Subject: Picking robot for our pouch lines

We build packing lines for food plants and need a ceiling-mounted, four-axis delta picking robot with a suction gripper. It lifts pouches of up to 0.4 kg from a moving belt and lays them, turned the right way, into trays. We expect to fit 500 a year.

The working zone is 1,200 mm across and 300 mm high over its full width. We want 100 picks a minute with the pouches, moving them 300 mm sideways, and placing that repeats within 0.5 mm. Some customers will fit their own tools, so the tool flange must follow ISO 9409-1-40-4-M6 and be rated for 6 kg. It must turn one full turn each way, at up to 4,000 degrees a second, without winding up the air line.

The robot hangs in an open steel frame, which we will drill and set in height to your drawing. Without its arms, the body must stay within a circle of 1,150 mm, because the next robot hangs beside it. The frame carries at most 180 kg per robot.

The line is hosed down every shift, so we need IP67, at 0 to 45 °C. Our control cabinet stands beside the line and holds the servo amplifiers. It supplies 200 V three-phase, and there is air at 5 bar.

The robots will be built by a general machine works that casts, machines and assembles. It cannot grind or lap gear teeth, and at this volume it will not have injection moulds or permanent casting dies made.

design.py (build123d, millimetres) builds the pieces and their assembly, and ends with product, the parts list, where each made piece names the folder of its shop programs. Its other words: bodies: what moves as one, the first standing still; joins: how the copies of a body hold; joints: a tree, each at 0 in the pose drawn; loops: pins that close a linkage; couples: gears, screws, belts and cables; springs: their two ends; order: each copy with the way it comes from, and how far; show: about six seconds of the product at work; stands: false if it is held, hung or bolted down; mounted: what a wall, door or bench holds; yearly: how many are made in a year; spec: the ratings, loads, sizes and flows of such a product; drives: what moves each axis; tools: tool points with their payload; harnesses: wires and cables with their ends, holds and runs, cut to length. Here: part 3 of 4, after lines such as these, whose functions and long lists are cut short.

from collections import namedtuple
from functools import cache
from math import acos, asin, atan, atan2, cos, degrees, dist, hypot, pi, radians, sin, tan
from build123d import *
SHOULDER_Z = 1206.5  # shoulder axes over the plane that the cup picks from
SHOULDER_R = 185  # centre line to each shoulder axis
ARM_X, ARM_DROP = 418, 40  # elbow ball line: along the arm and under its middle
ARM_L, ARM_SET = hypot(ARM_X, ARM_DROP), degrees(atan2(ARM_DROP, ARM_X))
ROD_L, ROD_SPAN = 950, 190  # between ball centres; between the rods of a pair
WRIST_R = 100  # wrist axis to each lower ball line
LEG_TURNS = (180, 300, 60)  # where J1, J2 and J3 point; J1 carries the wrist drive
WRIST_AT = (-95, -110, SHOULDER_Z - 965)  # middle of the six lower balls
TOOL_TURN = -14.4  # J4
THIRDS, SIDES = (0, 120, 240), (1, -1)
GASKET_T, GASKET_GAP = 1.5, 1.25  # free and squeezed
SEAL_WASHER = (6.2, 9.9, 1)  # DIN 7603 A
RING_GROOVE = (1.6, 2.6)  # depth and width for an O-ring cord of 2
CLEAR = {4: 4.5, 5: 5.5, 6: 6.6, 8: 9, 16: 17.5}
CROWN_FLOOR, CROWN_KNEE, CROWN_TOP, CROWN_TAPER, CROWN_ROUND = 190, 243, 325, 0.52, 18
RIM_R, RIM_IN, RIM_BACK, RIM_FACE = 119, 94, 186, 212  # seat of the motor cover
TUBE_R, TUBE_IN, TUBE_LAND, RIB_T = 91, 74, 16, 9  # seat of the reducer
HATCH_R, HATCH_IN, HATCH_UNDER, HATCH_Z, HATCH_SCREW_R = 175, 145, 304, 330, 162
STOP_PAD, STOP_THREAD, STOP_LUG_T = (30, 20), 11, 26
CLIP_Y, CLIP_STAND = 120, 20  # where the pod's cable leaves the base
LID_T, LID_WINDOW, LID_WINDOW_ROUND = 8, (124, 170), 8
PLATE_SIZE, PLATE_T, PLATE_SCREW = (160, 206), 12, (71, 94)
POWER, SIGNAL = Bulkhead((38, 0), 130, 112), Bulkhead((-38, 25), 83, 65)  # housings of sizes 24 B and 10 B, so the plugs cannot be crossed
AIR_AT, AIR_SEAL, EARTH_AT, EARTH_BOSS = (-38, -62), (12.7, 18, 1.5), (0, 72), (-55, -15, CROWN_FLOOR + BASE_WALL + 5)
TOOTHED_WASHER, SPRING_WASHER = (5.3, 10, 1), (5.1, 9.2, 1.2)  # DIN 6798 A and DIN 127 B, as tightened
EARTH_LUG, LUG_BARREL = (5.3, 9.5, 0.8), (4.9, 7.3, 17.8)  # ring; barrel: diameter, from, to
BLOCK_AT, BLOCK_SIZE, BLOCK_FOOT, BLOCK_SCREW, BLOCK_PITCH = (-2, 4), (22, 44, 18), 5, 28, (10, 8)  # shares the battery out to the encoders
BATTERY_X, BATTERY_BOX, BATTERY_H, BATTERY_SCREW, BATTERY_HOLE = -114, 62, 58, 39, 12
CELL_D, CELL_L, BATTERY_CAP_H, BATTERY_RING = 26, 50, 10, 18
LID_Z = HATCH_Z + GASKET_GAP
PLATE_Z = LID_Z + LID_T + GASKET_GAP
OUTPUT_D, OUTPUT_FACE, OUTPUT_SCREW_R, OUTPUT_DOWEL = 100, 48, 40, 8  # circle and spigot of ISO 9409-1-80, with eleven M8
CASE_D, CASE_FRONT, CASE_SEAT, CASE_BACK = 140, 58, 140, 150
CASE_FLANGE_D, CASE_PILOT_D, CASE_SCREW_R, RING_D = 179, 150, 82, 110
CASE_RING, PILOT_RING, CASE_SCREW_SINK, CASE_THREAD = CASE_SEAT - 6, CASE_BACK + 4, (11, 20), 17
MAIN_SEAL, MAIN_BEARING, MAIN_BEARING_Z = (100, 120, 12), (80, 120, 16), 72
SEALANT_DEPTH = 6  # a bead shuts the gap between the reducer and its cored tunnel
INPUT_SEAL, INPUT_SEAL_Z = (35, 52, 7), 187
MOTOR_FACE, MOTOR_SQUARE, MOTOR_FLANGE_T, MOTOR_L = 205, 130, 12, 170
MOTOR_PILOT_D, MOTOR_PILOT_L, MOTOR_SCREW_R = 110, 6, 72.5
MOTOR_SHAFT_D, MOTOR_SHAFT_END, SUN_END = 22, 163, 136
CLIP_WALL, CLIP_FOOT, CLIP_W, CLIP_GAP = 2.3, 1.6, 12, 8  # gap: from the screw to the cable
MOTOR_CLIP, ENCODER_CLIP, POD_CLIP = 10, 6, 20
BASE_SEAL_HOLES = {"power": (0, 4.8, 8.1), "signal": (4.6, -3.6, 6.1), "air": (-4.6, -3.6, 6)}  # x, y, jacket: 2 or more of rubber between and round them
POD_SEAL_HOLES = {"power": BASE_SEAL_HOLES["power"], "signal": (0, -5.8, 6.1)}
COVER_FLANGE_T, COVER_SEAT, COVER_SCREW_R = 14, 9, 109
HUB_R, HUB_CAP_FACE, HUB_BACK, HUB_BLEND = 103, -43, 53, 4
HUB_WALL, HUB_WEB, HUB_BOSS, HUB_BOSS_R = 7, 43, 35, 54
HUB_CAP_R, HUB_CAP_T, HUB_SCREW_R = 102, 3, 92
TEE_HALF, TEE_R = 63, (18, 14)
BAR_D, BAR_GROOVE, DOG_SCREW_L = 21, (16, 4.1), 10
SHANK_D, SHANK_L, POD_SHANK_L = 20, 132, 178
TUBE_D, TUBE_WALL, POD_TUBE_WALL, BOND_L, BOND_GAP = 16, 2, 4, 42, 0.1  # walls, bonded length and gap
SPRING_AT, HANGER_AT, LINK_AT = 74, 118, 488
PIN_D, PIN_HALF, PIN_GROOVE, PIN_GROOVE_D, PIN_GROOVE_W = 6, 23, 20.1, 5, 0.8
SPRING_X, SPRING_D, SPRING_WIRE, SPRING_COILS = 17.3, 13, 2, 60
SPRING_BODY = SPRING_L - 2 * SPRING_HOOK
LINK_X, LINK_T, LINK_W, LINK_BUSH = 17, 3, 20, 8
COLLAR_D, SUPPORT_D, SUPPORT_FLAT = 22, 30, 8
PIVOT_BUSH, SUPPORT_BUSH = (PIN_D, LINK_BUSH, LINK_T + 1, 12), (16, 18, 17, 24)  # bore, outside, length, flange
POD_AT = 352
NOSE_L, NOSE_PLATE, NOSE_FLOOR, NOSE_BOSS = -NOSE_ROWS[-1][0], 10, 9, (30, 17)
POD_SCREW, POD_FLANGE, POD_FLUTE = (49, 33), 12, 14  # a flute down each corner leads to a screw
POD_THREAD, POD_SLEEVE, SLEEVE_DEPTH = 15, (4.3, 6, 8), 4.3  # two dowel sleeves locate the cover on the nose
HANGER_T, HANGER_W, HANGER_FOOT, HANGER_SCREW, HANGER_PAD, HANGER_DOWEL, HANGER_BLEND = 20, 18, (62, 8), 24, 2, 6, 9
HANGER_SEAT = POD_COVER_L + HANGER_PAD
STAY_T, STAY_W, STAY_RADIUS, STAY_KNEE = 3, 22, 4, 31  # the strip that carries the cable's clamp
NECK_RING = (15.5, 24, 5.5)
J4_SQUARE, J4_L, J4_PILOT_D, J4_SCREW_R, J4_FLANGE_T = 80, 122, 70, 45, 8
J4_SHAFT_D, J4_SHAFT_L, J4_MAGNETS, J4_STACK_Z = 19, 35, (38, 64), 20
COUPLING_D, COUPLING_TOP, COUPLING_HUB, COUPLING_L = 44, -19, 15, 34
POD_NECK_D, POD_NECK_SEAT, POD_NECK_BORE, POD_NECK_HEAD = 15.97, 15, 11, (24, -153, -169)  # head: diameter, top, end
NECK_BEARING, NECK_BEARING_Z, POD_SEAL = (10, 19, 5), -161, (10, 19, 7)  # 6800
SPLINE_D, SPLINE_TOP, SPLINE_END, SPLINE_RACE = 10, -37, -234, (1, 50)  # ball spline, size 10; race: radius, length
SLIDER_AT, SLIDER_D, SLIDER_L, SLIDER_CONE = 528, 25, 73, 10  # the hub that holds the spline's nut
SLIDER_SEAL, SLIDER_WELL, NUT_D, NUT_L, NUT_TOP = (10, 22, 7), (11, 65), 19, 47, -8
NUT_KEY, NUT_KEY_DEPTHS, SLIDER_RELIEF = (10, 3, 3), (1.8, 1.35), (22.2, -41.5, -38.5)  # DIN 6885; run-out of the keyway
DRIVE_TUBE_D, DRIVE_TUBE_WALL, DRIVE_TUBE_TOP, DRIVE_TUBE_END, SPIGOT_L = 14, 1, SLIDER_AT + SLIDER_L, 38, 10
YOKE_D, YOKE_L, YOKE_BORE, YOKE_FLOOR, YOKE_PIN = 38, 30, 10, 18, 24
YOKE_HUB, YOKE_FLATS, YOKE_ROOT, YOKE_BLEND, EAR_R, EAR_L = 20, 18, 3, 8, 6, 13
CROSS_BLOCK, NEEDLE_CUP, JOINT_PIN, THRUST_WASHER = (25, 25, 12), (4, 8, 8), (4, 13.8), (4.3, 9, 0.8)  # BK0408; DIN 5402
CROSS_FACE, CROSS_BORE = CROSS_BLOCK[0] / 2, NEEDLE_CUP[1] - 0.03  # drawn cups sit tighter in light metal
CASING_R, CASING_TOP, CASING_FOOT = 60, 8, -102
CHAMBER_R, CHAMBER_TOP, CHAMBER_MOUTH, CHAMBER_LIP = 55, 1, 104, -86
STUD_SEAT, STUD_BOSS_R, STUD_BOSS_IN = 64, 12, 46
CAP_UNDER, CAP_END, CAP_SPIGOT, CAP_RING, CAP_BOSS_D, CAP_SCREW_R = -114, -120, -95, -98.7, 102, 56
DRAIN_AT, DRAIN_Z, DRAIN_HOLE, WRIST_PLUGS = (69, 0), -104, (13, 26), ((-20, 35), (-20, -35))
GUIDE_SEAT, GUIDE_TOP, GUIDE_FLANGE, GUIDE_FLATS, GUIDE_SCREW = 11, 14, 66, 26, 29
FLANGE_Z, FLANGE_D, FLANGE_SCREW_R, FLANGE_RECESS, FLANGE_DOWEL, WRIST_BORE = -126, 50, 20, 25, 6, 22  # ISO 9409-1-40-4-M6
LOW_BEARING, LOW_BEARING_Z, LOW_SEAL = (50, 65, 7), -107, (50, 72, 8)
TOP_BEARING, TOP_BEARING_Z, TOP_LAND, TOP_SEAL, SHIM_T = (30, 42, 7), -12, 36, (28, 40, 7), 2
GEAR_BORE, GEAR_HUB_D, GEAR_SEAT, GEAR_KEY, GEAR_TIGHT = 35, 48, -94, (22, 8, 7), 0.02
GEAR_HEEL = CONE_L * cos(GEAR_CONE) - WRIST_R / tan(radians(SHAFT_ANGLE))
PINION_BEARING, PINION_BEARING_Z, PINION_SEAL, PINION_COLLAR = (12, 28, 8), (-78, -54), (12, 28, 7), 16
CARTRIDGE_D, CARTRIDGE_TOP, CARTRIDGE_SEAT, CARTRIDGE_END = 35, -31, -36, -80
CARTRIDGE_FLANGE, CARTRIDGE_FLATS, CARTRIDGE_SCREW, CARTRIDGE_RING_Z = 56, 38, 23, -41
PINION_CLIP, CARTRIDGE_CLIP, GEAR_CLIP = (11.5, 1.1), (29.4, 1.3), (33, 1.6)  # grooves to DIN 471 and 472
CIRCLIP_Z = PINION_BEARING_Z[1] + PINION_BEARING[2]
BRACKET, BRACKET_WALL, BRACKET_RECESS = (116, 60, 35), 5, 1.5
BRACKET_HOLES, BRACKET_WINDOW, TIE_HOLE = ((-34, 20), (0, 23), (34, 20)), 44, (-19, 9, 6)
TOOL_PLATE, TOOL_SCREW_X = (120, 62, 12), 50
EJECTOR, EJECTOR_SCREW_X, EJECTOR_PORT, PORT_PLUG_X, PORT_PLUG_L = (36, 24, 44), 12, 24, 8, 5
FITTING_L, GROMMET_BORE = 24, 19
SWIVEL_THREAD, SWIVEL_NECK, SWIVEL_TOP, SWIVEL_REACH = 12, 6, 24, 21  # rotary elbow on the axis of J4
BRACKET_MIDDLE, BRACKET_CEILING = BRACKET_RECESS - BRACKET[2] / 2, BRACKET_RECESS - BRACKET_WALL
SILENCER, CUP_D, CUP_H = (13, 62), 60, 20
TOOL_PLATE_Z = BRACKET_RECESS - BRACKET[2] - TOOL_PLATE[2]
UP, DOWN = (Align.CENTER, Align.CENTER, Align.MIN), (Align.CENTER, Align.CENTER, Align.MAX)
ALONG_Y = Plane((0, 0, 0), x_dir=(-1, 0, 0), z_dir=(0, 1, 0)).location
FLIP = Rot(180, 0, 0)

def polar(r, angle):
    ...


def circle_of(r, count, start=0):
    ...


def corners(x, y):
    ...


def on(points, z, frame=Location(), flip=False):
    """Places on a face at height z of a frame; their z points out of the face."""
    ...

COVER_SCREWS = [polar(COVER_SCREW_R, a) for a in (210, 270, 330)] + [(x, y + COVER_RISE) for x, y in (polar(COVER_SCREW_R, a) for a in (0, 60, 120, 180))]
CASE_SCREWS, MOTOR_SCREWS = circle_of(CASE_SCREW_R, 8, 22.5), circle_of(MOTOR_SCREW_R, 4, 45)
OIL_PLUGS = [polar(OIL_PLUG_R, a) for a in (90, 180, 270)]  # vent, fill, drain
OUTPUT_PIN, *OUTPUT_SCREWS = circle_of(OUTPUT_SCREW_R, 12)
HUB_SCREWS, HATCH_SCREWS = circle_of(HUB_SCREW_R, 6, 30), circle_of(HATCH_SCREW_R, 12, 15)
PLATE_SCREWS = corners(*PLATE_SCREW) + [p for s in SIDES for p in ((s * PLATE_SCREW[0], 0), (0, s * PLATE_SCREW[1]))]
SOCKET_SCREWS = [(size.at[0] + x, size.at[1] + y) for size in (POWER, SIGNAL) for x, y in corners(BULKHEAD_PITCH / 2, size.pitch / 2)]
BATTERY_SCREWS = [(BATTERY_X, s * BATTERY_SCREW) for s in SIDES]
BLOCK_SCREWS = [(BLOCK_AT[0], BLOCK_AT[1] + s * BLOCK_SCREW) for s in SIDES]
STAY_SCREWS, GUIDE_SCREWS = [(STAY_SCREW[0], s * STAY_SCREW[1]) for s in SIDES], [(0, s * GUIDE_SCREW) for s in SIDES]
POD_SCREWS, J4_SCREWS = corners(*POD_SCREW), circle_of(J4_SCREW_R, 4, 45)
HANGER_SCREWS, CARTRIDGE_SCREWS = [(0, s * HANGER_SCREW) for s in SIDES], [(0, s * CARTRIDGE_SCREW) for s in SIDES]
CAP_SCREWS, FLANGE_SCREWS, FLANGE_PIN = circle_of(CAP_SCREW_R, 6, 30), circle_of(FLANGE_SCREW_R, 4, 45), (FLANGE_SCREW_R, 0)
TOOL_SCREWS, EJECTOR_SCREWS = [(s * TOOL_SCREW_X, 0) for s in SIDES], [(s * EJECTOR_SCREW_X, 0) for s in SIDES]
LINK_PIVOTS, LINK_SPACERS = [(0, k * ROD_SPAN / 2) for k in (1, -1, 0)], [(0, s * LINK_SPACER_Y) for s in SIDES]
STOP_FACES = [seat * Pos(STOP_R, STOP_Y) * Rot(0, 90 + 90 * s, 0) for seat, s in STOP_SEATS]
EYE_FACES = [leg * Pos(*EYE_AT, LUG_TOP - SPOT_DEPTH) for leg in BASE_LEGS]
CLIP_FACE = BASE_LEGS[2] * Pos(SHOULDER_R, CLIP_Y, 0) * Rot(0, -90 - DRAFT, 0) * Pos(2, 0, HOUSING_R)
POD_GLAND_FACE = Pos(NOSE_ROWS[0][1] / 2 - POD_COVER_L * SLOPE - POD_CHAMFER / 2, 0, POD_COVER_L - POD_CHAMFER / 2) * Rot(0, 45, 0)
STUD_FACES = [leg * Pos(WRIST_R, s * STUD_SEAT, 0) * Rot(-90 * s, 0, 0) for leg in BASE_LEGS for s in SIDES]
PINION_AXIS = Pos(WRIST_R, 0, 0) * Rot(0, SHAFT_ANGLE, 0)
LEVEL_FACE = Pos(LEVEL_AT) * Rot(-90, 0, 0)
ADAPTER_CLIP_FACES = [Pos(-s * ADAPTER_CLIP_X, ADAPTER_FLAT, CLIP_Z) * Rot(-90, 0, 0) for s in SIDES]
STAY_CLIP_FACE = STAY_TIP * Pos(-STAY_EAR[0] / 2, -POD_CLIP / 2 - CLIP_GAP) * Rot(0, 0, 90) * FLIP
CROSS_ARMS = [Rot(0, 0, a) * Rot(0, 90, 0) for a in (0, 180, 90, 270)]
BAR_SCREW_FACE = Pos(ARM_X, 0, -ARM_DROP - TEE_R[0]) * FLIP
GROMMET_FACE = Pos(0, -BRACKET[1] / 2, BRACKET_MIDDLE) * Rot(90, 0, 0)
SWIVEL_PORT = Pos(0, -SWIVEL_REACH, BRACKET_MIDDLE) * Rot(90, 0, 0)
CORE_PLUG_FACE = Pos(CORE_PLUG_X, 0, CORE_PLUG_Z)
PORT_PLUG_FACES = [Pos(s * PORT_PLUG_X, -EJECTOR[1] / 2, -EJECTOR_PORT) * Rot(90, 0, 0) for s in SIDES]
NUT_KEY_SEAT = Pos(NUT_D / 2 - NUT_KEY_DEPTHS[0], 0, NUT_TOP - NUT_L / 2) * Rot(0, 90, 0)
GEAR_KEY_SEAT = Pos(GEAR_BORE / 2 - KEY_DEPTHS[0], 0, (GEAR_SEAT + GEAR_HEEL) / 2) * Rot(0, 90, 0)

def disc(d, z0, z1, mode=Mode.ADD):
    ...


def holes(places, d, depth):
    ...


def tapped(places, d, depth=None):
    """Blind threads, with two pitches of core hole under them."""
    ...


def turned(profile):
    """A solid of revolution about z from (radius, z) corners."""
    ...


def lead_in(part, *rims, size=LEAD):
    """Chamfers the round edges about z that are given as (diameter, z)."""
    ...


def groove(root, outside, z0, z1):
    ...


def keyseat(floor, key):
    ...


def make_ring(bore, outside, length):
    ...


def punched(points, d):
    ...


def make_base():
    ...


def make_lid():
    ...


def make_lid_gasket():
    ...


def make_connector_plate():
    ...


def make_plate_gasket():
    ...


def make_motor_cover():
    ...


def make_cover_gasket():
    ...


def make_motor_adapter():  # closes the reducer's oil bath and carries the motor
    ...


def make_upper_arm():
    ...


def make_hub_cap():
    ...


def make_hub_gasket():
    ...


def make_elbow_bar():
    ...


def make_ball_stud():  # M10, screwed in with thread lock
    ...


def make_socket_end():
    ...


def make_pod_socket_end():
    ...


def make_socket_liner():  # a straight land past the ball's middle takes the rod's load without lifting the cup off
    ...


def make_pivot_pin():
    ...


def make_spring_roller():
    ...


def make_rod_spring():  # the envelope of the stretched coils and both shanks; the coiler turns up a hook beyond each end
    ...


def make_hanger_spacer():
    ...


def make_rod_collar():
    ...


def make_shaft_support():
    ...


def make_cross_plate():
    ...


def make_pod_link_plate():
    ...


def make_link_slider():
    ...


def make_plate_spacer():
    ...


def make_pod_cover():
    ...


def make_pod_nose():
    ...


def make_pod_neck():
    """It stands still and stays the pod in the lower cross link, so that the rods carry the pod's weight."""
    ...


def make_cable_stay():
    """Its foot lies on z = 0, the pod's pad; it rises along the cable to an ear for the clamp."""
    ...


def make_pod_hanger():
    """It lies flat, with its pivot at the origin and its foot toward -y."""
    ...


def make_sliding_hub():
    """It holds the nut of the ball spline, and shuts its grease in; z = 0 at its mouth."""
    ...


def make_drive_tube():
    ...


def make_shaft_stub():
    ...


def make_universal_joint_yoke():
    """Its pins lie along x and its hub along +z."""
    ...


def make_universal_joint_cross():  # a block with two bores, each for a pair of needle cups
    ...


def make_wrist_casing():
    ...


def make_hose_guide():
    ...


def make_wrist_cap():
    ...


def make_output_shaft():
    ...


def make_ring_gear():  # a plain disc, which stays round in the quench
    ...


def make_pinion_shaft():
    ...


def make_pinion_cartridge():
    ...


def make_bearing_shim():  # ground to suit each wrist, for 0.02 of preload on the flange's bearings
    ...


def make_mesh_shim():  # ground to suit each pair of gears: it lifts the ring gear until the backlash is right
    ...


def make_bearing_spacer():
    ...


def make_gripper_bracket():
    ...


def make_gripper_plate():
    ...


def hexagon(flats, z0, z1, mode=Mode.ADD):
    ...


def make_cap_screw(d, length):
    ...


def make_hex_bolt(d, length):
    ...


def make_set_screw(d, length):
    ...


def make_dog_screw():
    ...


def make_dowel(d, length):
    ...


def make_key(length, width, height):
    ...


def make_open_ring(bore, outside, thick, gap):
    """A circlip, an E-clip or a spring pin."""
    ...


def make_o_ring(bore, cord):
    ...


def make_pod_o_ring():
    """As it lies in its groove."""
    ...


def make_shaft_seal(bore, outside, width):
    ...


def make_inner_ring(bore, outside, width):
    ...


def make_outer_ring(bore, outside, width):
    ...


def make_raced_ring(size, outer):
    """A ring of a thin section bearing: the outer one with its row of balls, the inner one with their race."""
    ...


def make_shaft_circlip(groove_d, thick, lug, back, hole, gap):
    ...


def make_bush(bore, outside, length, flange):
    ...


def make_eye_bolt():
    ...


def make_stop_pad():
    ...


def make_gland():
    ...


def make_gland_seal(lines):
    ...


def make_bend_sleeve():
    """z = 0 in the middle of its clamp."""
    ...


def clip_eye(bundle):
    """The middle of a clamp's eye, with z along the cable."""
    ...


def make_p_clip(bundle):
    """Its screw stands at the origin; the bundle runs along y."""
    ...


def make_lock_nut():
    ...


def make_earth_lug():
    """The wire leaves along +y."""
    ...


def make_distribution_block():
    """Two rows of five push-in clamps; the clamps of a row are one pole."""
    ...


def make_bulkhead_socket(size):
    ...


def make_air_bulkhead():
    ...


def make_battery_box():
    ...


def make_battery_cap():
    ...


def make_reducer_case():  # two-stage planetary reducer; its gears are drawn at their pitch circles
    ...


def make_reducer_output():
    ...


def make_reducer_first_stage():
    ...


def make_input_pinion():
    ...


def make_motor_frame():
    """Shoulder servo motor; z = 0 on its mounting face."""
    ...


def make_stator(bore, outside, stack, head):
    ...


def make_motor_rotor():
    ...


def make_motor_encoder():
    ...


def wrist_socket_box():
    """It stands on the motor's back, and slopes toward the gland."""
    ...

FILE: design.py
def make_wrist_motor_frame():
    with BuildPart() as frame:
        with BuildSketch():
            RectangleRounded(J4_SQUARE, J4_SQUARE, 8)
            punched(J4_SCREWS, CLEAR[5])
        extrude(amount=J4_FLANGE_T)
        with BuildSketch():
            RegularPolygon(J4_SQUARE / 2 - 0.5, 8, major_radius=False, rotation=22.5)
        extrude(amount=J4_L)
        disc(J4_PILOT_D - 0.02, -3, 0)
        add(wrist_socket_box())
        add(turned([(0, -3), (11.5, -3), (11.5, 1), (21, 1), (21, 13), (37, 13), (37, 111), (16, 111), (16, 120), (9, 120), (9, J4_L), (0, J4_L)]), mode=Mode.SUBTRACT)
    return frame.part


def make_wrist_motor_rotor():
    with BuildPart() as rotor:
        disc(J4_SHAFT_D, -J4_SHAFT_L, 0)
        lead_in(rotor, (J4_SHAFT_D, -J4_SHAFT_L))
        disc(20, -3, 13)
        disc(24, 13, 91)
        disc(J4_MAGNETS[0], J4_STACK_Z, J4_STACK_Z + J4_MAGNETS[1])
        disc(60, 91, 93)  # brake disc
        disc(18, 93, 111)
        disc(15, 111, J4_L + 4)
        disc(30, J4_L + 4, J4_L + 5)  # code disc
    return rotor.part


def make_wrist_encoder():
    with BuildPart() as encoder:
        disc(56, J4_L, J4_L + 18)
        fillet(encoder.edges().group_by(Axis.Z)[-1], 4)
        disc(40, J4_L, J4_L + 12, Mode.SUBTRACT)
        add(wrist_socket_box(), mode=Mode.SUBTRACT)
    return encoder.part


def make_coupling():  # two clamp hubs and a disc pack between them, drawn in one with their screws
    foot = COUPLING_TOP - COUPLING_L
    with BuildPart() as coupling:
        disc(COUPLING_D, foot, COUPLING_TOP)
        groove(COUPLING_D - 6, COUPLING_D + 1, foot + COUPLING_HUB, COUPLING_TOP - COUPLING_HUB)
        disc(J4_SHAFT_D + 2, foot + COUPLING_HUB, COUPLING_TOP - COUPLING_HUB, Mode.SUBTRACT)
        for bore, z in ((J4_SHAFT_D, COUPLING_TOP - COUPLING_HUB), (SPLINE_D, foot)):
            disc(bore, z, z + COUPLING_HUB, Mode.SUBTRACT)
            with Locations((0, 0, z)):
                Box(COUPLING_D, 1.2, COUPLING_HUB, align=(Align.MIN, Align.CENTER, Align.MIN), mode=Mode.SUBTRACT)
            seat = Pos(15, 6, z + COUPLING_HUB / 2) * ALONG_Y
            add(seat * make_dowel(8, 16), mode=Mode.SUBTRACT)
            add(seat * make_cap_screw(4, 14))
    return coupling.part


def make_spline_shaft():
    race, length = SPLINE_RACE
    with BuildPart() as shaft:
        disc(SPLINE_D, SPLINE_END, SPLINE_TOP)
        lead_in(shaft, (SPLINE_D, SPLINE_END), (SPLINE_D, SPLINE_TOP), size=0.8)
        with Locations(*on(circle_of(SPLINE_D / 2, 2, 90), SPLINE_END)):
            Cylinder(race, length, align=UP, mode=Mode.SUBTRACT)
    return shaft.part


def make_spline_nut():  # each row of balls is drawn as a rib
    with BuildPart() as nut:
        add(Pos(0, 0, NUT_TOP - NUT_L) * make_ring(SPLINE_D + 0.06, NUT_D, NUT_L))
        with Locations(*on(circle_of(SPLINE_D / 2, 2, 90), NUT_TOP - NUT_L / 2)):
            Cylinder(SPLINE_RACE[0], NUT_L / 2)
        keyseat(NUT_KEY_SEAT, NUT_KEY)
    return nut.part


def make_needle_cup():  # its needles are drawn in one with it
    bore, outside, depth = NEEDLE_CUP
    with BuildPart() as cup:
        disc(outside, -depth, 0)
        lead_in(cup, (outside, -depth), size=0.7)
        disc(bore + 0.03, 0.5 - depth, 0, Mode.SUBTRACT)
    return cup.part


def make_neck_ring():
    """A V-ring, drawn free: it is stretched 3% on the neck, and its lip is pressed 0.7 back by the tip of the nose at z = 0."""
    bore, r, high = NECK_RING[0] / 2, NECK_RING[1] / 2, NECK_RING[2]
    return turned([(bore, -high), (r - 1, -high), (r, -2.5), (bore + 1.5, -2), (r, -0.3), (r, 0.7), (r - 1, 0.7), (bore, -1.2)])


def make_ejector():
    """Vacuum ejector; z = 0 on its top."""
    long, _, high = EJECTOR
    with BuildPart() as ejector:
        Box(*EJECTOR, align=DOWN)
        fillet(ejector.edges().filter_by(Axis.Z), 3)
        tapped(on(EJECTOR_SCREWS, 0), 4, 10)
        holes([Pos(s * long / 2, 0, -EJECTOR_PORT) * Rot(0, 90 * s, 0) for s in SIDES], 9.73, 8)  # G1/8
        holes([Pos(-long / 2, 0, -EJECTOR_PORT) * Rot(0, -90, 0)], 3, long)
        holes(PORT_PLUG_FACES, 9.73, PORT_PLUG_L)
        holes([Pos(0, 0, -high) * FLIP], 13.16, 12)  # G1/4
        holes([Pos(0, 0, -high) * FLIP], 5, high - EJECTOR_PORT + 3)
    return ejector.part


def make_silencer():
    d, long = SILENCER
    return turned([(2.5, -6), (4.865, -6), (4.865, 0), (d / 2, 0), (d / 2, long - 1), (d / 2 - 1, long), (0, long), (0, long - 3), (2.5, long - 3)])


def make_air_fitting():
    with BuildPart() as fitting:
        disc(9.73, -6, 0)
        hexagon(14, 0, 10)
        disc(13, 10, FITTING_L)
        disc(4.5, -6, FITTING_L, Mode.SUBTRACT)
        disc(6, FITTING_L - 17, FITTING_L, Mode.SUBTRACT)
    return fitting.part


def make_swivel_elbow():
    """It turns with the tool, on the axis of J4."""
    with BuildPart() as elbow:
        disc(SWIVEL_THREAD, BRACKET_CEILING, SWIVEL_NECK)
        hexagon(17, BRACKET_CEILING - 5, BRACKET_CEILING)
        disc(15, BRACKET_MIDDLE - 7, BRACKET_CEILING)
        with Locations(SWIVEL_PORT):
            disc(11, -SWIVEL_REACH, 0)
        holes([SWIVEL_PORT], 6, 15)
        holes([SWIVEL_PORT], 4.4, SWIVEL_REACH)
        disc(5, BRACKET_MIDDLE - 3, 0, Mode.SUBTRACT)
        disc(8.06, -SWIVEL_NECK, SWIVEL_NECK, Mode.SUBTRACT)
    return elbow.part


def make_swivel_collet():
    """It runs in the elbow's ball bearing and stands still with the hose, so that J4 does not wind the hose up."""
    with BuildPart() as collet:
        disc(8, 0.05 - SWIVEL_NECK, SWIVEL_TOP)
        disc(10.5, SWIVEL_NECK + 0.05, SWIVEL_TOP)
        disc(4.5, -SWIVEL_NECK, SWIVEL_TOP, Mode.SUBTRACT)
        disc(6, SWIVEL_TOP - 15, SWIVEL_TOP, Mode.SUBTRACT)
    return collet.part


def make_swivel_nut():
    with BuildPart() as nut:
        hexagon(17, 0, 4)
        disc(SWIVEL_THREAD, 0, 4, Mode.SUBTRACT)
    return nut.part


def make_grommet():
    r, bore = BRACKET_HOLES[1][1] / 2, GROMMET_BORE / 2
    return turned([(bore, 1), (bore, -BRACKET_WALL - 1), (r + 0.9, -BRACKET_WALL - 1), (r + 0.9, -BRACKET_WALL), (r, -BRACKET_WALL), (r, 0), (r + 1.5, 0), (r + 1.5, 1)])


def make_cup_fitting():
    with BuildPart() as fitting:
        hexagon(17, -6, 0)
        disc(13.16, 0, 9.5)
        disc(11, -13.5, 0)
        disc(6, -14, 10, Mode.SUBTRACT)
    return fitting.part


def make_suction_cup():
    low = -6 - CUP_H
    return turned([(5.5, -6), (11, -6), (11, -12), (0.37 * CUP_D, low + 8), (CUP_D / 2, low + 1), (CUP_D / 2, low), (0.33 * CUP_D, low + 5), (5.5, low + 5)])



Leg = namedtuple("Leg", "axis arm hub elbow swing down")


def leg_frames(turn, wrist=WRIST_AT):
    """Where one leg's shoulder, arm and rods stand for a place of the wrist."""
    shoulder = Rot(0, 0, turn) * Pos(SHOULDER_R, 0, SHOULDER_Z)
    x, y, z = (shoulder.inverse() * Pos(wrist)).position + Vector(WRIST_R, 0, 0)
    down = degrees(atan2(-z, x) - acos((x * x + y * y + z * z + ARM_L**2 - ROD_L**2) / (2 * ARM_L * hypot(x, z))))
    ex, ez = polar(ARM_L, -down)
    arm, elbow = shoulder * Rot(0, down - ARM_SET, 0), shoulder * Pos(ex, 0, ez) * Rot(0, degrees(atan2(ex - x, ez - z)), 0)
    return Leg(shoulder * ALONG_Y, arm, arm * ALONG_Y, elbow, Rot(degrees(asin(y / ROD_L)), 0, 0), down)


def rod(leg, side, down=0):
    """A place on a rod, or with side 0 midway between the two."""
    return leg.elbow * Pos(0, side * ROD_SPAN / 2, 0) * leg.swing * Pos(0, 0, -down)


def pivot(leg, side, down, face=1):
    """The same place with z along the pivots of the cross links, and y along the links."""
    return rod(leg, side, down) * leg.swing.inverse() * Rot(0, 90 * face, 0)


def socket(leg, side, lower):
    return rod(leg, side, ROD_L * lower) * Rot(0, 180 * lower, 0) * Rot(0, 0, 90 + 90 * side)


def at(frame, *point):
    return [round(v, 4) for v in (frame * Pos(*point or (0, 0, 0))).position]


def way(frame, *direction):
    return [round(v, 7) for v in ((frame * Pos(*direction or (0, 0, 1))).position - frame.position).normalized()]


def up(z):
    return Pos(0, 0, z)


def put(piece, places):
    return [place * piece for place in places]


LEGS = [leg_frames(turn) for turn in LEG_TURNS]
POD_LEG = LEGS[0]
BASE = up(SHOULDER_Z) * Rot(0, 0, LEG_TURNS[0])
WRIST = Pos(WRIST_AT) * Rot(0, 0, LEG_TURNS[0])
PINION, OUTPUT = WRIST * PINION_AXIS, Pos(WRIST_AT) * Rot(0, 0, TOOL_TURN)
TOOL = OUTPUT * up(FLANGE_Z)
POD, SLIDER, JOINT = (rod(POD_LEG, 0, down) for down in (POD_AT, SLIDER_AT, ROD_L))
CROSS = JOINT * POD_LEG.swing.inverse()
CROSS_FACES = [CROSS * arm * up(CROSS_FACE) for arm in CROSS_ARMS]
ACROSS = Rot(0, 90, 0)
AXES, HUBS, MOTORS = [leg.axis for leg in LEGS], [leg.hub for leg in LEGS], [leg.axis * up(MOTOR_FACE) for leg in LEGS]
RODS = [(leg, side) for leg in LEGS for side in SIDES]
ROD_ENDS = [(leg, side, lower) for lower in (0, 1) for leg, side in RODS]
SPRING_LEVELS = (SPRING_AT, ROD_L - SPRING_AT)
SPRING_PINS = [(leg, side, down) for down in SPRING_LEVELS for leg, side in RODS]
HANGER_PINS = [(POD_LEG, side, HANGER_AT) for side in (*SIDES, 0)]
COLLARS = [(leg, side, LINK_AT) for leg, side in RODS]

LINK_PINS = [*COLLARS, (POD_LEG, 0, LINK_AT), *HANGER_PINS]
SLIDING_PIN = (POD_LEG, -1, HANGER_AT)
BUSHED_PINS = [pin for pin in LINK_PINS if pin != SLIDING_PIN]
LINKS = [(leg, 0, LINK_AT) for leg in LEGS] + [(POD_LEG, 0, HANGER_AT)]
SPRINGS = [(k, pivot(leg, 0, down, face) * up(SPRING_X) * ALONG_Y * up(-SPRING_BODY / 2)) for k, leg in enumerate(LEGS) for down in SPRING_LEVELS for face in SIDES]
BASE_CLIP = BASE * CLIP_FACE
STAY = POD * up(HANGER_SEAT)
MOTOR_CLIPS, ENCODER_CLIPS = ([axis * face for axis in AXES] for face in ADAPTER_CLIP_FACES)
POD_CLIPS = [BASE_CLIP * up(CLIP_STAND), STAY * STAY_CLIP_FACE]
EARTH_STUDS = [BASE * Pos(*EARTH_AT, PLATE_Z) * FLIP, BASE * Pos(EARTH_BOSS)]
EARTH_LUGS = [face * up(TOOTHED_WASHER[2]) for face in EARTH_STUDS]
BLOCK = BASE * Pos(*BLOCK_AT, PLATE_Z) * FLIP
BASE_GLAND, POD_GLAND = BASE * up(CROWN_FLOOR) * FLIP, POD * POD_GLAND_FACE
EJECTOR_TOP = TOOL * up(TOOL_PLATE_Z)
AIR_PORT = EJECTOR_TOP * Pos(-EJECTOR[0] / 2, 0, -EJECTOR_PORT) * Rot(0, -90, 0)
COVER_Z, HUB_CAP_Z, PLATE_TOP, LID_TOP = RIM_FACE + GASKET_GAP, HUB_CAP_FACE - GASKET_GAP - HUB_CAP_T, PLATE_Z + PLATE_T, LID_Z + LID_T
SQUEEZE = (GASKET_T - GASKET_GAP) / 2
AIR_INLET = BASE * Pos(*AIR_AT, PLATE_TOP + AIR_SEAL[2])

if __name__ == "__main__":
    assembly = Compound(children=[
        BASE * make_base(),  # Base-1
        *put(make_eye_bolt(), [BASE * face for face in EYE_FACES]),  # Lifting eye
        *put(make_stop_pad(), [BASE * face for face in STOP_FACES]),  # Stop pad
        *put(make_hex_bolt(8, 35), [BASE * face * up(-STOP_LUG_T) * FLIP for face in STOP_FACES]),  # Stop bolt
        BASE * up(HATCH_Z - SQUEEZE) * make_lid_gasket(),  # Lid gasket-1
        BASE * up(LID_Z) * make_lid(),  # Lid-1
        *put(make_hex_bolt(6, 20), on(HATCH_SCREWS, LID_TOP, BASE)),  # Lid bolt
        BASE * up(LID_TOP - SQUEEZE) * make_plate_gasket(),  # Plate gasket-1
        BASE * up(PLATE_Z) * make_connector_plate(),  # Connector plate-1
        *put(make_cap_screw(5, 20), on(PLATE_SCREWS, PLATE_TOP, BASE)),  # Plate screw
        *put(make_cap_screw(5, 12), on(BATTERY_SCREWS, LID_TOP + 5, BASE)),  # Box foot screw
        BASE * Pos(BATTERY_X, 0, LID_TOP + RING_GROOVE[0] / 2) * make_o_ring(BATTERY_RING, 2),  # Box O-ring-1
        BASE * Pos(*POWER.at, PLATE_TOP) * make_bulkhead_socket(POWER),  # Power connector-1
        BASE * Pos(*SIGNAL.at, PLATE_TOP) * make_bulkhead_socket(SIGNAL),  # Signal connector-1
        *put(make_cap_screw(4, 12), on(SOCKET_SCREWS, PLATE_TOP + 5, BASE)),  # Connector screw
        BASE * Pos(*AIR_AT, PLATE_TOP) * make_ring(*AIR_SEAL),  # Bulkhead seal-1
        AIR_INLET * make_air_bulkhead(),  # Air bulkhead-1
        *put(make_ring(*TOOTHED_WASHER), EARTH_STUDS),  # Toothed washer
        *put(make_earth_lug(), EARTH_LUGS),  # Earth lug
        *put(make_open_ring(*SPRING_WASHER, 0.6), [lug * up(EARTH_LUG[2]) for lug in EARTH_LUGS]),  # Spring washer
        *put(make_cap_screw(5, 10), [lug * up(EARTH_LUG[2] + SPRING_WASHER[2]) for lug in EARTH_LUGS]),  # Earth screw
        BLOCK * make_distribution_block(),  # Distribution block-1
        *put(make_cap_screw(4, 12), on(BLOCK_SCREWS, PLATE_Z - BLOCK_FOOT, BASE, flip=True)),  # Block screw
        BASE * Pos(BATTERY_X, 0, LID_TOP) * make_battery_box(),  # Battery box-1
        *put(make_dowel(CELL_D, CELL_L), on(corners(CELL_D / 2 + 1, CELL_D / 2 + 1), LID_TOP + BATTERY_H - CELL_L, BASE * Pos(BATTERY_X, 0))),  # Encoder cell
        BASE * Pos(BATTERY_X, 0, LID_TOP + BATTERY_H) * make_battery_cap(),  # Battery cap-1
        BASE * Pos(BATTERY_X, 0, LID_TOP + BATTERY_H + BATTERY_CAP_H) * make_cap_screw(4, 20),  # Box cap screw-1
        BASE_GLAND * make_gland(),  # Base gland-1
        BASE_GLAND * make_gland_seal(BASE_SEAL_HOLES),  # Base gland seal-1
        BASE_CLIP * make_ring(5.3, 10, CLIP_STAND),  # Clip spacer-1
        *put(make_p_clip(MOTOR_CLIP), MOTOR_CLIPS),  # Cable clip
        *put(make_p_clip(ENCODER_CLIP), ENCODER_CLIPS),  # Encoder cable clip
        *put(make_p_clip(POD_CLIP), POD_CLIPS),  # Pod cable clip
        *put(make_bend_sleeve(), [clip * clip_eye(POD_CLIP) for clip in POD_CLIPS]),  # Bend sleeve
        *put(make_cap_screw(5, 10), [clip * up(CLIP_FOOT) for clip in MOTOR_CLIPS + ENCODER_CLIPS]),  # Clip screw
        POD_CLIPS[0] * up(CLIP_FOOT) * make_cap_screw(5, 30),  # Spacer clip screw-1
        *put(make_reducer_case(), AXES),  # Reducer case
        *put(make_reducer_output(), HUBS),  # Reducer output carrier
        *put(make_reducer_first_stage(), AXES),  # Reducer first stage
        *put(make_input_pinion(), AXES),  # Reducer input pinion
        *put(make_outer_ring(*MAIN_BEARING), [axis * up(MAIN_BEARING_Z) for axis in AXES]),  # Output bearing outer ring
        *put(make_inner_ring(*MAIN_BEARING), [axis * up(MAIN_BEARING_Z) for axis in AXES]),  # Output bearing inner ring
        *put(make_shaft_seal(*MAIN_SEAL), [axis * up(CASE_FRONT) for axis in AXES]),  # Output oil seal
        *put(make_o_ring(CASE_D - 3, 2), [axis * up(CASE_RING) for axis in AXES]),  # Reducer O-ring
        *put(make_ring(CASE_D - 0.02, 2 * TUBE_IN - 0.05, SEALANT_DEPTH), [axis * up(CASE_FRONT + 1.5) for axis in AXES]),  # Sealant bead
        *put(make_o_ring(CASE_PILOT_D - 3, 2), [axis * up(PILOT_RING) for axis in AXES]),  # Adapter O-ring
        *put(make_motor_adapter(), AXES),  # Motor adapter
        *put(make_shaft_seal(*INPUT_SEAL), [axis * up(INPUT_SEAL_Z + INPUT_SEAL[2]) * FLIP for axis in AXES]),  # Input oil seal
        *put(make_set_screw(10, 8), [p for axis in AXES for p in on(OIL_PLUGS, MOTOR_FACE, axis)] + on(WRIST_PLUGS, CASING_TOP, WRIST)),  # Oil plug
        *put(make_cap_screw(6, 60), [p for axis in AXES for p in on(CASE_SCREWS, MOTOR_FACE - CASE_SCREW_SINK[1], axis)]),  # Reducer screw
        *put(make_motor_frame(), MOTORS),  # Shoulder motor frame
        *put(make_stator(72, 118, 72, 12), [motor * up(32) for motor in MOTORS]),  # Shoulder stator
        *put(make_motor_rotor(), MOTORS),  # Shoulder rotor
        *put(make_ring(25.06, 52, 14.9), [motor * up(2) for motor in MOTORS]),  # Shoulder motor front bearing
        *put(make_ring(20.06, 47, 13.9), [motor * up(152.1) for motor in MOTORS]),  # Shoulder motor rear bearing
        *put(make_ring(50, 103, 27.8), [motor * up(124.2) for motor in MOTORS]),  # Shoulder brake
        *put(make_motor_encoder(), MOTORS),  # Shoulder encoder
        *put(make_ring(10, 70, 1.6), [motor * up(MOTOR_L + 12) for motor in MOTORS]),  # Shoulder encoder board
        *put(make_o_ring(MOTOR_PILOT_D - 3, 2), [motor * up(-MOTOR_PILOT_L / 2) for motor in MOTORS]),  # Motor O-ring
        *put(make_cap_screw(6, 40), [axis * up(SUN_END - SEAL_WASHER[2]) * FLIP for axis in AXES]),  # Draw bolt
        *put(make_ring(*SEAL_WASHER), [axis * up(SUN_END) * FLIP for axis in AXES] + [WRIST * Pos(*DRAIN_AT, DRAIN_Z) * FLIP, WRIST * LEVEL_FACE]),  # Sealing washer
        *put(make_cap_screw(8, 25), [p for motor in MOTORS for p in on(MOTOR_SCREWS, MOTOR_FLANGE_T, motor)]),  # Motor screw
        *put(make_cover_gasket(), [axis * up(RIM_FACE - SQUEEZE) for axis in AXES]),  # Cover gasket
        *put(make_motor_cover(), [axis * up(COVER_Z) for axis in AXES]),  # Motor cover
        *put(make_hex_bolt(6, 20), [p for axis in AXES for p in on(COVER_SCREWS, COVER_Z + COVER_SEAT, axis)]),  # Cover bolt
        *put(make_dowel(OUTPUT_DOWEL, 16), [hub * Pos(*OUTPUT_PIN, OUTPUT_FACE - 8) for hub in HUBS]),  # Arm dowel
        *put(make_upper_arm(), [leg.arm for leg in LEGS]),  # Upper arm
        *put(make_cap_screw(8, 25), [p for hub in HUBS for p in on(OUTPUT_SCREWS, HUB_BOSS, hub, flip=True)]),  # Arm screw
        *put(make_hub_gasket(), [hub * up(HUB_CAP_FACE - GASKET_GAP - SQUEEZE) for hub in HUBS]),  # Hub gasket
        *put(make_hub_cap(), [hub * up(HUB_CAP_Z) for hub in HUBS]),  # Hub cap
        *put(make_hex_bolt(5, 12), [p for hub in HUBS for p in on(HUB_SCREWS, HUB_CAP_Z, hub, flip=True)]),  # Hub cap bolt
        *put(make_set_screw(16, 10), [leg.arm * CORE_PLUG_FACE for leg in LEGS]),  # Core plug
        *put(make_elbow_bar(), [leg.arm * Pos(ARM_X, 0, -ARM_DROP) * ALONG_Y for leg in LEGS]),  # Elbow bar
        *put(make_dog_screw(), [leg.arm * BAR_SCREW_FACE * up(BAR_GROOVE[0] / 2 + DOG_SCREW_L - TEE_R[0]) for leg in LEGS]),  # Bar set screw
        *put(make_pod_socket_end(), [socket(*end) for end in ROD_ENDS[:2]]),  # Pod socket end
        *put(make_socket_end(), [socket(*end) for end in ROD_ENDS[2:]]),  # Socket end
        *put(make_socket_liner(), [socket(*end) * ALONG_Y for end in ROD_ENDS]),  # Socket liner
        *put(make_ring(TUBE_D - 2 * POD_TUBE_WALL, TUBE_D, ROD_L - SHANK_L - POD_SHANK_L + 2 * BOND_L), [rod(*r, ROD_L - SHANK_L + BOND_L) for r in RODS[:2]]),  # Pod rod tube
        *put(make_ring(TUBE_D - 2 * TUBE_WALL, TUBE_D, ROD_L - 2 * SHANK_L + 2 * BOND_L), [rod(*r, ROD_L - SHANK_L + BOND_L) for r in RODS[2:]]),  # Rod tube
        *put(make_pivot_pin(), [rod(*pin) * ACROSS for pin in SPRING_PINS + HANGER_PINS]),  # Pivot pin
        *put(make_spring_roller(), [pivot(*pin, face) for pin in SPRING_PINS for face in SIDES]),  # Spring roller
        *put(make_open_ring(PIN_GROOVE_D, 11, 0.7, 4.1), [pivot(*pin, face) * up(PIN_GROOVE + 0.05) for pin in SPRING_PINS + LINK_PINS for face in SIDES]),  # E-clip
        *put(make_rod_spring(), [place for _, place in SPRINGS]),  # Rod spring
        *put(make_rod_collar(), [rod(*pin) * ACROSS for pin in COLLARS]),  # Rod collar
        *put(make_cross_plate(), [pivot(*link, face) * up(LINK_X) for link in LINKS[:3] for face in SIDES]),  # Cross plate
        *put(make_pod_link_plate(), [pivot(*LINKS[3], face) * up(LINK_X) for face in SIDES]),  # Pod link plate
        *put(make_link_slider(), [pivot(*SLIDING_PIN, face) * up(LINK_X) * FLIP for face in SIDES]),  # Link slider
        *put(make_bush(*PIVOT_BUSH), [pivot(*pin, face) * up(LINK_X) * FLIP for pin in BUSHED_PINS for face in SIDES]),  # Pivot bush
        *put(make_plate_spacer(), [p for link in LINKS for p in on(LINK_SPACERS, 0, pivot(*link))]),  # Plate spacer
        *put(make_hex_bolt(4, 12), [p for link in LINKS for face in SIDES for p in on(LINK_SPACERS, LINK_X + LINK_T, pivot(*link, face))]),  # Spacer bolt
        *put(make_hanger_spacer(), [pivot(*pin, face) * up(SHANK_D / 2 + 0.1) for pin in HANGER_PINS for face in SIDES]),  # Hanger spacer
        rod(POD_LEG, 0, LINK_AT) * ACROSS * make_shaft_support(),  # Shaft support-1
        rod(POD_LEG, 0, LINK_AT - SUPPORT_FLAT) * make_bush(*SUPPORT_BUSH),  # Support bush-1
        rod(POD_LEG, 0, HANGER_AT) * Plane.YZ.location * up(-HANGER_T / 2) * make_pod_hanger(),  # Pod hanger-1
        *put(make_cap_screw(6, 20), on(HANGER_SCREWS, HANGER_SEAT + HANGER_FOOT[1], POD)),  # Hanger screw
        POD * up(HANGER_SEAT - HANGER_DOWEL) * make_dowel(HANGER_DOWEL, 12),  # Hanger dowel-1
        POD * make_pod_cover(),  # Pod cover-1
        POD_GLAND * make_gland(),  # Pod gland-1
        POD_GLAND * make_gland_seal(POD_SEAL_HOLES),  # Pod gland seal-1
        STAY * make_cable_stay(),  # Cable stay-1
        *put(make_cap_screw(4, 12), on(STAY_SCREWS, STAY_T, STAY)),  # Stay screw
        POD_CLIPS[1] * up(CLIP_FOOT) * make_cap_screw(5, 12),  # Stay clip screw-1
        POD_CLIPS[1] * up(-STAY_T) * FLIP * make_lock_nut(),  # Stay clip nut-1
        POD * up(-RING_GROOVE[0] / 2) * make_pod_o_ring(),  # Pod O-ring-1
        POD * make_pod_nose(),  # Pod nose-1
        *put(make_cap_screw(4, 25), on(POD_SCREWS, POD_FLANGE, POD)),  # Pod screw
        *put(make_ring(*POD_SLEEVE), on(POD_SCREWS[::2], -SLEEVE_DEPTH, POD)),  # Dowel sleeve
        POD * make_pod_neck(),  # Pod neck-1
        POD * up(-NOSE_L) * make_neck_ring(),  # Neck ring-1
        POD * up(NECK_BEARING_Z) * make_outer_ring(*NECK_BEARING),  # Neck bearing outer ring-1
        POD * up(NECK_BEARING_Z) * make_inner_ring(*NECK_BEARING),  # Neck bearing inner ring-1
        POD * up(POD_NECK_HEAD[2]) * make_shaft_seal(*POD_SEAL),  # Pod seal-1
        POD * make_wrist_motor_frame(),  # Wrist motor frame-1
        POD * up(J4_STACK_Z) * make_stator(J4_MAGNETS[0] + 0.8, 74, J4_MAGNETS[1], 6),  # Wrist stator-1
        POD * make_wrist_motor_rotor(),  # Wrist rotor-1
        POD * up(1) * make_ring(20.06, 42, 11.9),  # Wrist motor front bearing-1
        POD * up(111.1) * make_ring(15.06, 32, 8.9),  # Wrist motor rear bearing-1
        POD * up(93.2) * make_ring(36, 70, 17.8),  # Wrist brake-1
        POD * make_wrist_encoder(),  # Wrist encoder-1
        POD * up(J4_L + 7) * make_ring(6, 40, 1.6),  # Wrist encoder board-1
        *put(make_cap_screw(5, 16), on(J4_SCREWS, J4_FLANGE_T, POD)),  # Wrist motor screw
        POD * make_coupling(),  # Shaft coupling-1
        POD * make_spline_shaft(),  # Spline shaft-1
        SLIDER * make_spline_nut(),  # Spline nut-1
        SLIDER * NUT_KEY_SEAT * make_key(*NUT_KEY),  # Spline key-1
        SLIDER * FLIP * make_shaft_seal(*SLIDER_SEAL),  # Spline seal-1
        SLIDER * make_sliding_hub(),  # Sliding hub-1
        JOINT * up(DRIVE_TUBE_END) * make_drive_tube(),  # Drive tube-1
        JOINT * make_shaft_stub(),  # Shaft stub-1
        *put(make_universal_joint_yoke(), [JOINT, PINION * Rot(0, 0, 90) * FLIP]),  # Universal joint yoke
        CROSS * make_universal_joint_cross(),  # Universal joint cross-1
        *put(make_needle_cup(), CROSS_FACES),  # Joint needle bearing
        *put(make_ring(*THRUST_WASHER), CROSS_FACES),  # Joint washer
        *put(make_o_ring(THRUST_WASHER[1], 1), [face * up(THRUST_WASHER[2] / 2) for face in CROSS_FACES]),  # Joint O-ring
        *put(make_dowel(*JOINT_PIN), [CROSS * arm * up(YOKE_D / 2 - JOINT_PIN[1]) for arm in CROSS_ARMS]),  # Joint pin
        *put(make_open_ring(1.8, 3, YOKE_FLATS, 0.4), [hub * up(-YOKE_FLATS / 2) for hub in (JOINT * up(YOKE_PIN) * ALONG_Y, PINION * up(-YOKE_PIN) * ACROSS)]),  # Yoke pin
        PINION * make_pinion_shaft(),  # Pinion shaft-1
        PINION * make_pinion_cartridge(),  # Pinion cartridge-1
        *put(make_outer_ring(*PINION_BEARING), [PINION * up(z) for z in PINION_BEARING_Z]),  # Pinion bearing outer ring
        *put(make_inner_ring(*PINION_BEARING), [PINION * up(z) for z in PINION_BEARING_Z]),  # Pinion bearing inner ring
        PINION * up(PINION_BEARING_Z[0] + PINION_BEARING[2]) * make_bearing_spacer(),  # Bearing spacer-1
        PINION * up(CIRCLIP_Z) * make_shaft_circlip(PINION_CLIP[0], 1, 3.3, 1.8, 1.7, 3.3),  # Pinion circlip-1
        PINION * up(CIRCLIP_Z) * make_open_ring(23.6, CARTRIDGE_CLIP[0], 1.2, 5.4),  # Cartridge circlip-1
        PINION * up(CARTRIDGE_TOP - 1) * FLIP * make_shaft_seal(*PINION_SEAL),  # Pinion oil seal-1
        PINION * up(CARTRIDGE_RING_Z) * make_o_ring(32.5, 1.5),  # Cartridge O-ring-1
        *put(make_cap_screw(4, 12), on(CARTRIDGE_SCREWS, CARTRIDGE_TOP, PINION)),  # Cartridge screw
        WRIST * make_wrist_casing(),  # Wrist casing-1
        *put(make_ball_stud(), [WRIST * face * up(ROD_SPAN / 2 - STUD_SEAT) for face in STUD_FACES]),  # Ball stud
        WRIST * Pos(*DRAIN_AT, DRAIN_Z - SEAL_WASHER[2]) * FLIP * make_hex_bolt(6, 10),  # Drain bolt-1
        WRIST * LEVEL_FACE * up(SEAL_WASHER[2]) * make_hex_bolt(6, 10),  # Level bolt-1
        WRIST * make_hose_guide(),  # Hose guide-1
        *put(make_cap_screw(4, 12), on(GUIDE_SCREWS, GUIDE_TOP, WRIST)),  # Guide screw
        WRIST * up(CASING_TOP) * FLIP * make_shaft_seal(*TOP_SEAL),  # Upper oil seal-1
        WRIST * up(TOP_BEARING_Z + TOP_BEARING[2]) * make_bearing_shim(),  # Bearing shim-1
        WRIST * up(LOW_BEARING_Z - SHIM_T) * make_mesh_shim(),  # Mesh shim-1
        WRIST * up(TOP_BEARING_Z) * make_raced_ring(TOP_BEARING, True),  # Upper bearing outer ring-1
        WRIST * up(TOP_BEARING_Z) * make_raced_ring(TOP_BEARING, False),  # Upper bearing inner ring-1
        WRIST * up(LOW_BEARING_Z) * make_raced_ring(LOW_BEARING, True),  # Lower bearing outer ring-1
        WRIST * up(LOW_BEARING_Z) * make_raced_ring(LOW_BEARING, False),  # Lower bearing inner ring-1
        WRIST * up(CAP_END) * make_shaft_seal(*LOW_SEAL),  # Lower oil seal-1
        WRIST * make_wrist_cap(),  # Wrist cap-1
        WRIST * up(CAP_RING) * make_o_ring(CHAMBER_MOUTH - 3, 2),  # Cap O-ring-1
        *put(make_cap_screw(4, 20), on(CAP_SCREWS, CAP_UNDER, WRIST, flip=True)),  # Wrist cap screw
        OUTPUT * make_output_shaft(),  # Output flange shaft-1
        OUTPUT * GEAR_KEY_SEAT * make_key(*GEAR_KEY),  # Gear key-1
        OUTPUT * make_ring_gear(),  # Bevel ring gear-1
        OUTPUT * up(GEAR_HEEL) * make_shaft_circlip(GEAR_CLIP[0], 1.5, 5.6, 3.9, 2.5, 5),  # Gear circlip-1
        TOOL * Pos(*FLANGE_PIN, -4) * make_dowel(FLANGE_DOWEL, 12),  # Tool dowel-1
        TOOL * make_gripper_bracket(),  # Gripper bracket-1
        *put(make_cap_screw(6, 12), on(FLANGE_SCREWS, BRACKET_CEILING, TOOL, flip=True)),  # Tool screw
        TOOL * make_swivel_elbow(),  # Swivel elbow-1
        TOOL * make_swivel_collet(),  # Swivel collet-1
        TOOL * make_swivel_nut(),  # Swivel nut-1
        TOOL * GROMMET_FACE * make_grommet(),  # Hose grommet-1
        EJECTOR_TOP * make_gripper_plate(),  # Gripper plate-1
        *put(make_cap_screw(5, 20), on(TOOL_SCREWS, 0, EJECTOR_TOP, flip=True)),  # Gripper screw
        EJECTOR_TOP * make_ejector(),  # Vacuum ejector-1
        *put(make_set_screw(9.73, PORT_PLUG_L), [EJECTOR_TOP * face * up(1) for face in PORT_PLUG_FACES]),  # Port plug
        *put(make_cap_screw(4, 20), on(EJECTOR_SCREWS, TOOL_PLATE[2], EJECTOR_TOP)),  # Ejector screw
        AIR_PORT * up(-EJECTOR[0]) * FLIP * make_silencer(),  # Silencer-1
        AIR_PORT * make_air_fitting(),  # Air fitting-1
        EJECTOR_TOP * up(-EJECTOR[2]) * make_cup_fitting(),  # Cup fitting-1
        EJECTOR_TOP * up(-EJECTOR[2]) * make_suction_cup(),  # Suction cup-1
    ])

# ======== The product

YELLOW, CAST, BAR, SHEET, STAINLESS, GEAR_STEEL = "#f7c600 paint", "aluminium A356", "aluminium 6061-T6", "aluminium 5052-H32", "stainless steel 304", "case-hardening steel 16MnCr5"
REDUCER = "two-stage planetary reducer, size 140, 31 to 1, 450 N m, under 2 arcmin, with crossed roller output bearing 80 x 120 x 16, wash-down type: nickel-plated, stainless seal sleeve"
MOTOR = "AC servo motor 130 square, 200 V, 2 kW, 6.4 N m, 4000 rpm, with 8 N m brake and absolute encoder"
WRIST_MOTOR = "AC servo motor 80 square, low inertia, 200 V, 1 kW, 3.2 N m, 6000 rpm, with 3.2 N m brake, absolute encoder and angled sockets at the back"
SPLINE = "ball spline, size 10, preloaded, hardened stainless, long nut 19 x 47, shaft 197 long with a plain end, 16 N m, static moment 22 N m"
SWIVEL = "rotary push-in elbow on a ball bearing, 6 mm tube, bulkhead M12 x 1, 10 bar, 1200 rpm"
BASE_GLAND_UNIT, POD_GLAND_UNIT = (f"brass cable gland M32 x 1.5 with O-ring and {count}-hole seal, IP68" for count in ("three", "two"))
EJECTOR_UNIT, CUP_UNIT = "vacuum ejector, ports G1/8 and G1/4, 5 bar", "vacuum suction cup 60 mm, nitrile, G1/4 male, 95 N"
BATTERY_UNIT = "sealed battery box for 4 C cells, 6 V, with 0.5 A resettable fuse and leads"


def made(material, finish, *names):
    return {name: {"folder": name.lower().replace(" ", "_"), "material": material, "finish": finish} for name in names}


def unit(what, material, finish, grams, *threads, **more):
    return {"bought": what, "material": material, "finish": finish, "grams": grams, **({"threads": list(threads)} if threads else {}), **more}


def standard(what, *names, **more):
    return {name: {"bought": what, **more} for name in names}


def locked(what, *names, **more):
    """Screws with a coating that locks and seals the thread."""
    return standard(f"{what} with thread lock", *names, **more)


def thread(male, d, pitch, start, end):
    return {"male": male, "d": d, "pitch": pitch, "from": list(start), "to": list(end)}


def stud(d, pitch, length):
    return thread(True, d, pitch, (0, 0, 0), (0, 0, -length))


def oil_seal(size, grams, kind="AS with dust lip"):
    return unit("rotary shaft seal {} x {} x {}, type {}, FKM".format(*size, kind), "rubber FKM", "brown rubber", grams)


PIECES = {
    **made(CAST, YELLOW, "Base", "Motor cover", "Upper arm", "Pod cover", "Pod nose", "Wrist casing"),
    **made(SHEET, YELLOW, "Lid"),
    **made(BAR, YELLOW, "Wrist cap", "Pod hanger"),
    **made(SHEET, "anodised aluminium", "Connector plate"),
    **made(SHEET, "black anodised aluminium", "Gripper plate"),
    **made(BAR, "aluminium", "Motor adapter", "Gripper bracket"),
    **made(BAR, "anodised aluminium", "Socket end", "Pod socket end", "Plate spacer", "Pinion cartridge", "Hose guide"),
    **made("aluminium 7075-T6", "anodised aluminium", "Rod collar", "Shaft support", "Universal joint cross"),

    **made(STAINLESS, "stainless steel", "Hub cap", "Cross plate", "Sliding hub", "Drive tube", "Shaft stub", "Universal joint yoke", "Pod link plate", "Cable stay"),
    **made("stainless steel 303", "stainless steel", "Pivot pin", "Pod neck", "Bearing spacer", "Bearing shim", "Mesh shim"),
    **made("stainless steel 420", "stainless steel", "Elbow bar", "Ball stud", "Output flange shaft"),
    **made(STAINLESS, "stainless steel", "Rod spring"),
    **made(GEAR_STEEL, "nickel", "Pinion shaft"),
    **made(GEAR_STEEL, "steel", "Bevel ring gear"),
    **made("acetal (POM)", "white plastic", "Socket liner", "Spring roller", "Hanger spacer", "Link slider"),
    **made("rubber NBR", "black rubber", "Lid gasket", "Plate gasket", "Cover gasket", "Hub gasket"),
    "Reducer case": unit(REDUCER, "alloy steel 42CrMo4", "nickel", 4900),
    "Reducer output carrier": unit(REDUCER, "alloy steel 42CrMo4", "nickel", 3050, *[thread(False, 8, 1.25, (x, y, OUTPUT_FACE), (x, y, OUTPUT_FACE + 15)) for x, y in OUTPUT_SCREWS]),
    "Reducer first stage": unit(REDUCER, "alloy steel 42CrMo4", "steel", 1480),
    "Reducer input pinion": unit(REDUCER, GEAR_STEEL, "steel", 220),
    "Output bearing outer ring": unit(REDUCER, "bearing steel", "ground steel", 470),
    "Output bearing inner ring": unit(REDUCER, "bearing steel", "ground steel", 230),
    "Output oil seal": unit(REDUCER, "rubber FKM", "brown rubber", 60),
    "Shoulder motor frame": unit(MOTOR, "aluminium", "black paint", 2400),
    "Shoulder stator": unit(MOTOR, "laminated steel and copper", "copper", 3700),
    "Shoulder rotor": unit(MOTOR, "steel with magnets", "steel", 2500, thread(False, 6, 1, (0, 0, MOTOR_SHAFT_END - MOTOR_FACE), (0, 0, MOTOR_SHAFT_END - MOTOR_FACE + 16))),
    "Shoulder motor front bearing": unit(MOTOR, "bearing steel", "ground steel", 130),
    "Shoulder motor rear bearing": unit(MOTOR, "bearing steel", "ground steel", 105),
    "Shoulder brake": unit(MOTOR, "steel", "zinc steel", 1100),
    "Shoulder encoder": unit(MOTOR, "PBT-GF30", "red plastic", 260),
    "Shoulder encoder board": unit(MOTOR, "FR4", "green plastic", 15),
    "Wrist encoder board": unit(WRIST_MOTOR, "FR4", "green plastic", 5),
    "Wrist motor frame": unit(WRIST_MOTOR, "aluminium", "black paint", 480),
    "Wrist stator": unit(WRIST_MOTOR, "laminated steel and copper", "copper", 1600),
    "Wrist rotor": unit(WRIST_MOTOR, "steel with magnets", "steel", 830),
    "Wrist motor front bearing": unit(WRIST_MOTOR, "bearing steel", "ground steel", 69),
    "Wrist motor rear bearing": unit(WRIST_MOTOR, "bearing steel", "ground steel", 30),
    "Wrist brake": unit(WRIST_MOTOR, "steel", "zinc steel", 380),
    "Wrist encoder": unit(WRIST_MOTOR, "PBT-GF30", "red plastic", 55),
    "Shaft coupling": unit("disc servo coupling 44 x 34, clamp hubs, bores 19 and 10, no backlash, 12 N m", "aluminium", "aluminium", 125),
    "Spline shaft": unit(SPLINE, "stainless steel 440C", "ground steel", 120),
    "Spline nut": unit(SPLINE, "stainless steel 440C", "ground steel", 70),
    "Joint needle bearing": unit("closed drawn cup needle bearing BK0408, 4 x 8 x 8, 1.76 kN, greased", "bearing steel", "ground steel", 1.8),
    "Joint pin": unit("needle roller DIN 5402 4 x 13.8, hardened stainless, 58 HRC", "stainless steel 440C", "ground steel", 1.3),
    "Joint washer": unit("ptfe washer M4, 4.3 x 9 x 0.8", "PTFE", "white plastic", 0.09),
    "Rod tube": unit("carbon fibre tube 16 x 2 x 770, high modulus, 230 GPa along it", "carbon fibre composite", "black plastic", 112),
    "Pod rod tube": unit("carbon fibre tube 16 x 4 x 724, high modulus, 230 GPa along it", "carbon fibre composite", "black plastic", 180),
    "Pod O-ring": unit("O-ring 102 x 2, FKM", "rubber FKM", "brown rubber", 1.9), "Neck ring": unit("V-ring seal for a shaft of 16, nitrile", "nitrile rubber", "black rubber", 1.2),
    "Input oil seal": oil_seal(INPUT_SEAL, 14, "A"), "Pod seal": oil_seal(POD_SEAL, 2.5), "Spline seal": oil_seal(SLIDER_SEAL, 3), "Pinion oil seal": oil_seal(PINION_SEAL, 6),
    "Upper oil seal": oil_seal(TOP_SEAL, 8), "Lower oil seal": oil_seal(LOW_SEAL, 26),
    "Upper bearing outer ring": unit("thin section bearing 30 x 42 x 7, radial, 2.9 kN", "bearing steel", "ground steel", 16),
    "Upper bearing inner ring": unit("thin section bearing 30 x 42 x 7, radial, 2.9 kN", "bearing steel", "ground steel", 10),
    "Lower bearing outer ring": unit("thin section bearing 50 x 65 x 7, radial, 6.1 kN", "bearing steel", "ground steel", 30),
    "Lower bearing inner ring": unit("thin section bearing 50 x 65 x 7, radial, 6.1 kN", "bearing steel", "ground steel", 21),
    **standard("BEARING 6001", "Pinion bearing outer ring", "Pinion bearing inner ring"),
    **standard("BEARING 6800", "Neck bearing outer ring", "Neck bearing inner ring"),
    "Support bush": unit("flanged plain bush 16 x 18 x 17, flange 24, plastic", "filled pa6 with solid lubricant", "dark grey plastic", 1.6),
    "Pivot bush": unit("flanged plain bush 6 x 8 x 4, flange 12, plastic", "filled pa6 with solid lubricant", "dark grey plastic", 0.22),
    "Gear key": unit("parallel key DIN6885 A 8 x 7 x 22, steel C45", "steel C45", "bright steel", 8.9),
    "Spline key": unit("parallel key DIN6885 A 3 x 3 x 10, steel C45", "steel C45", "bright steel", 0.66),
    "Dowel sleeve": unit("hollow dowel sleeve 6 x 4.3 x 8, stainless", STAINLESS, "stainless steel", 0.9),
    "Sealant bead": unit("silicone sealant, food grade, a bead of 11 ml", "silicone", "grey rubber", 12),
    "Bulkhead seal": unit("bonded seal M12, 12.7 x 18 x 1.5, stainless and nitrile", STAINLESS, "stainless steel", 1.2),
    "Yoke pin": unit("slotted spring pin ISO 8752 3 x 18, heavy duty, stainless", "stainless spring steel 301", "stainless steel", 0.6, flexible=True),
    "Pinion circlip": unit("shaft circlip DIN 471 12 x 1, groove 11.5 x 1.1", "spring steel", "blackened spring steel", 0.5, flexible=True),
    "Gear circlip": unit("shaft circlip DIN 471 35 x 1.5, groove 33 x 1.6", "spring steel", "blackened spring steel", 4.1, flexible=True),
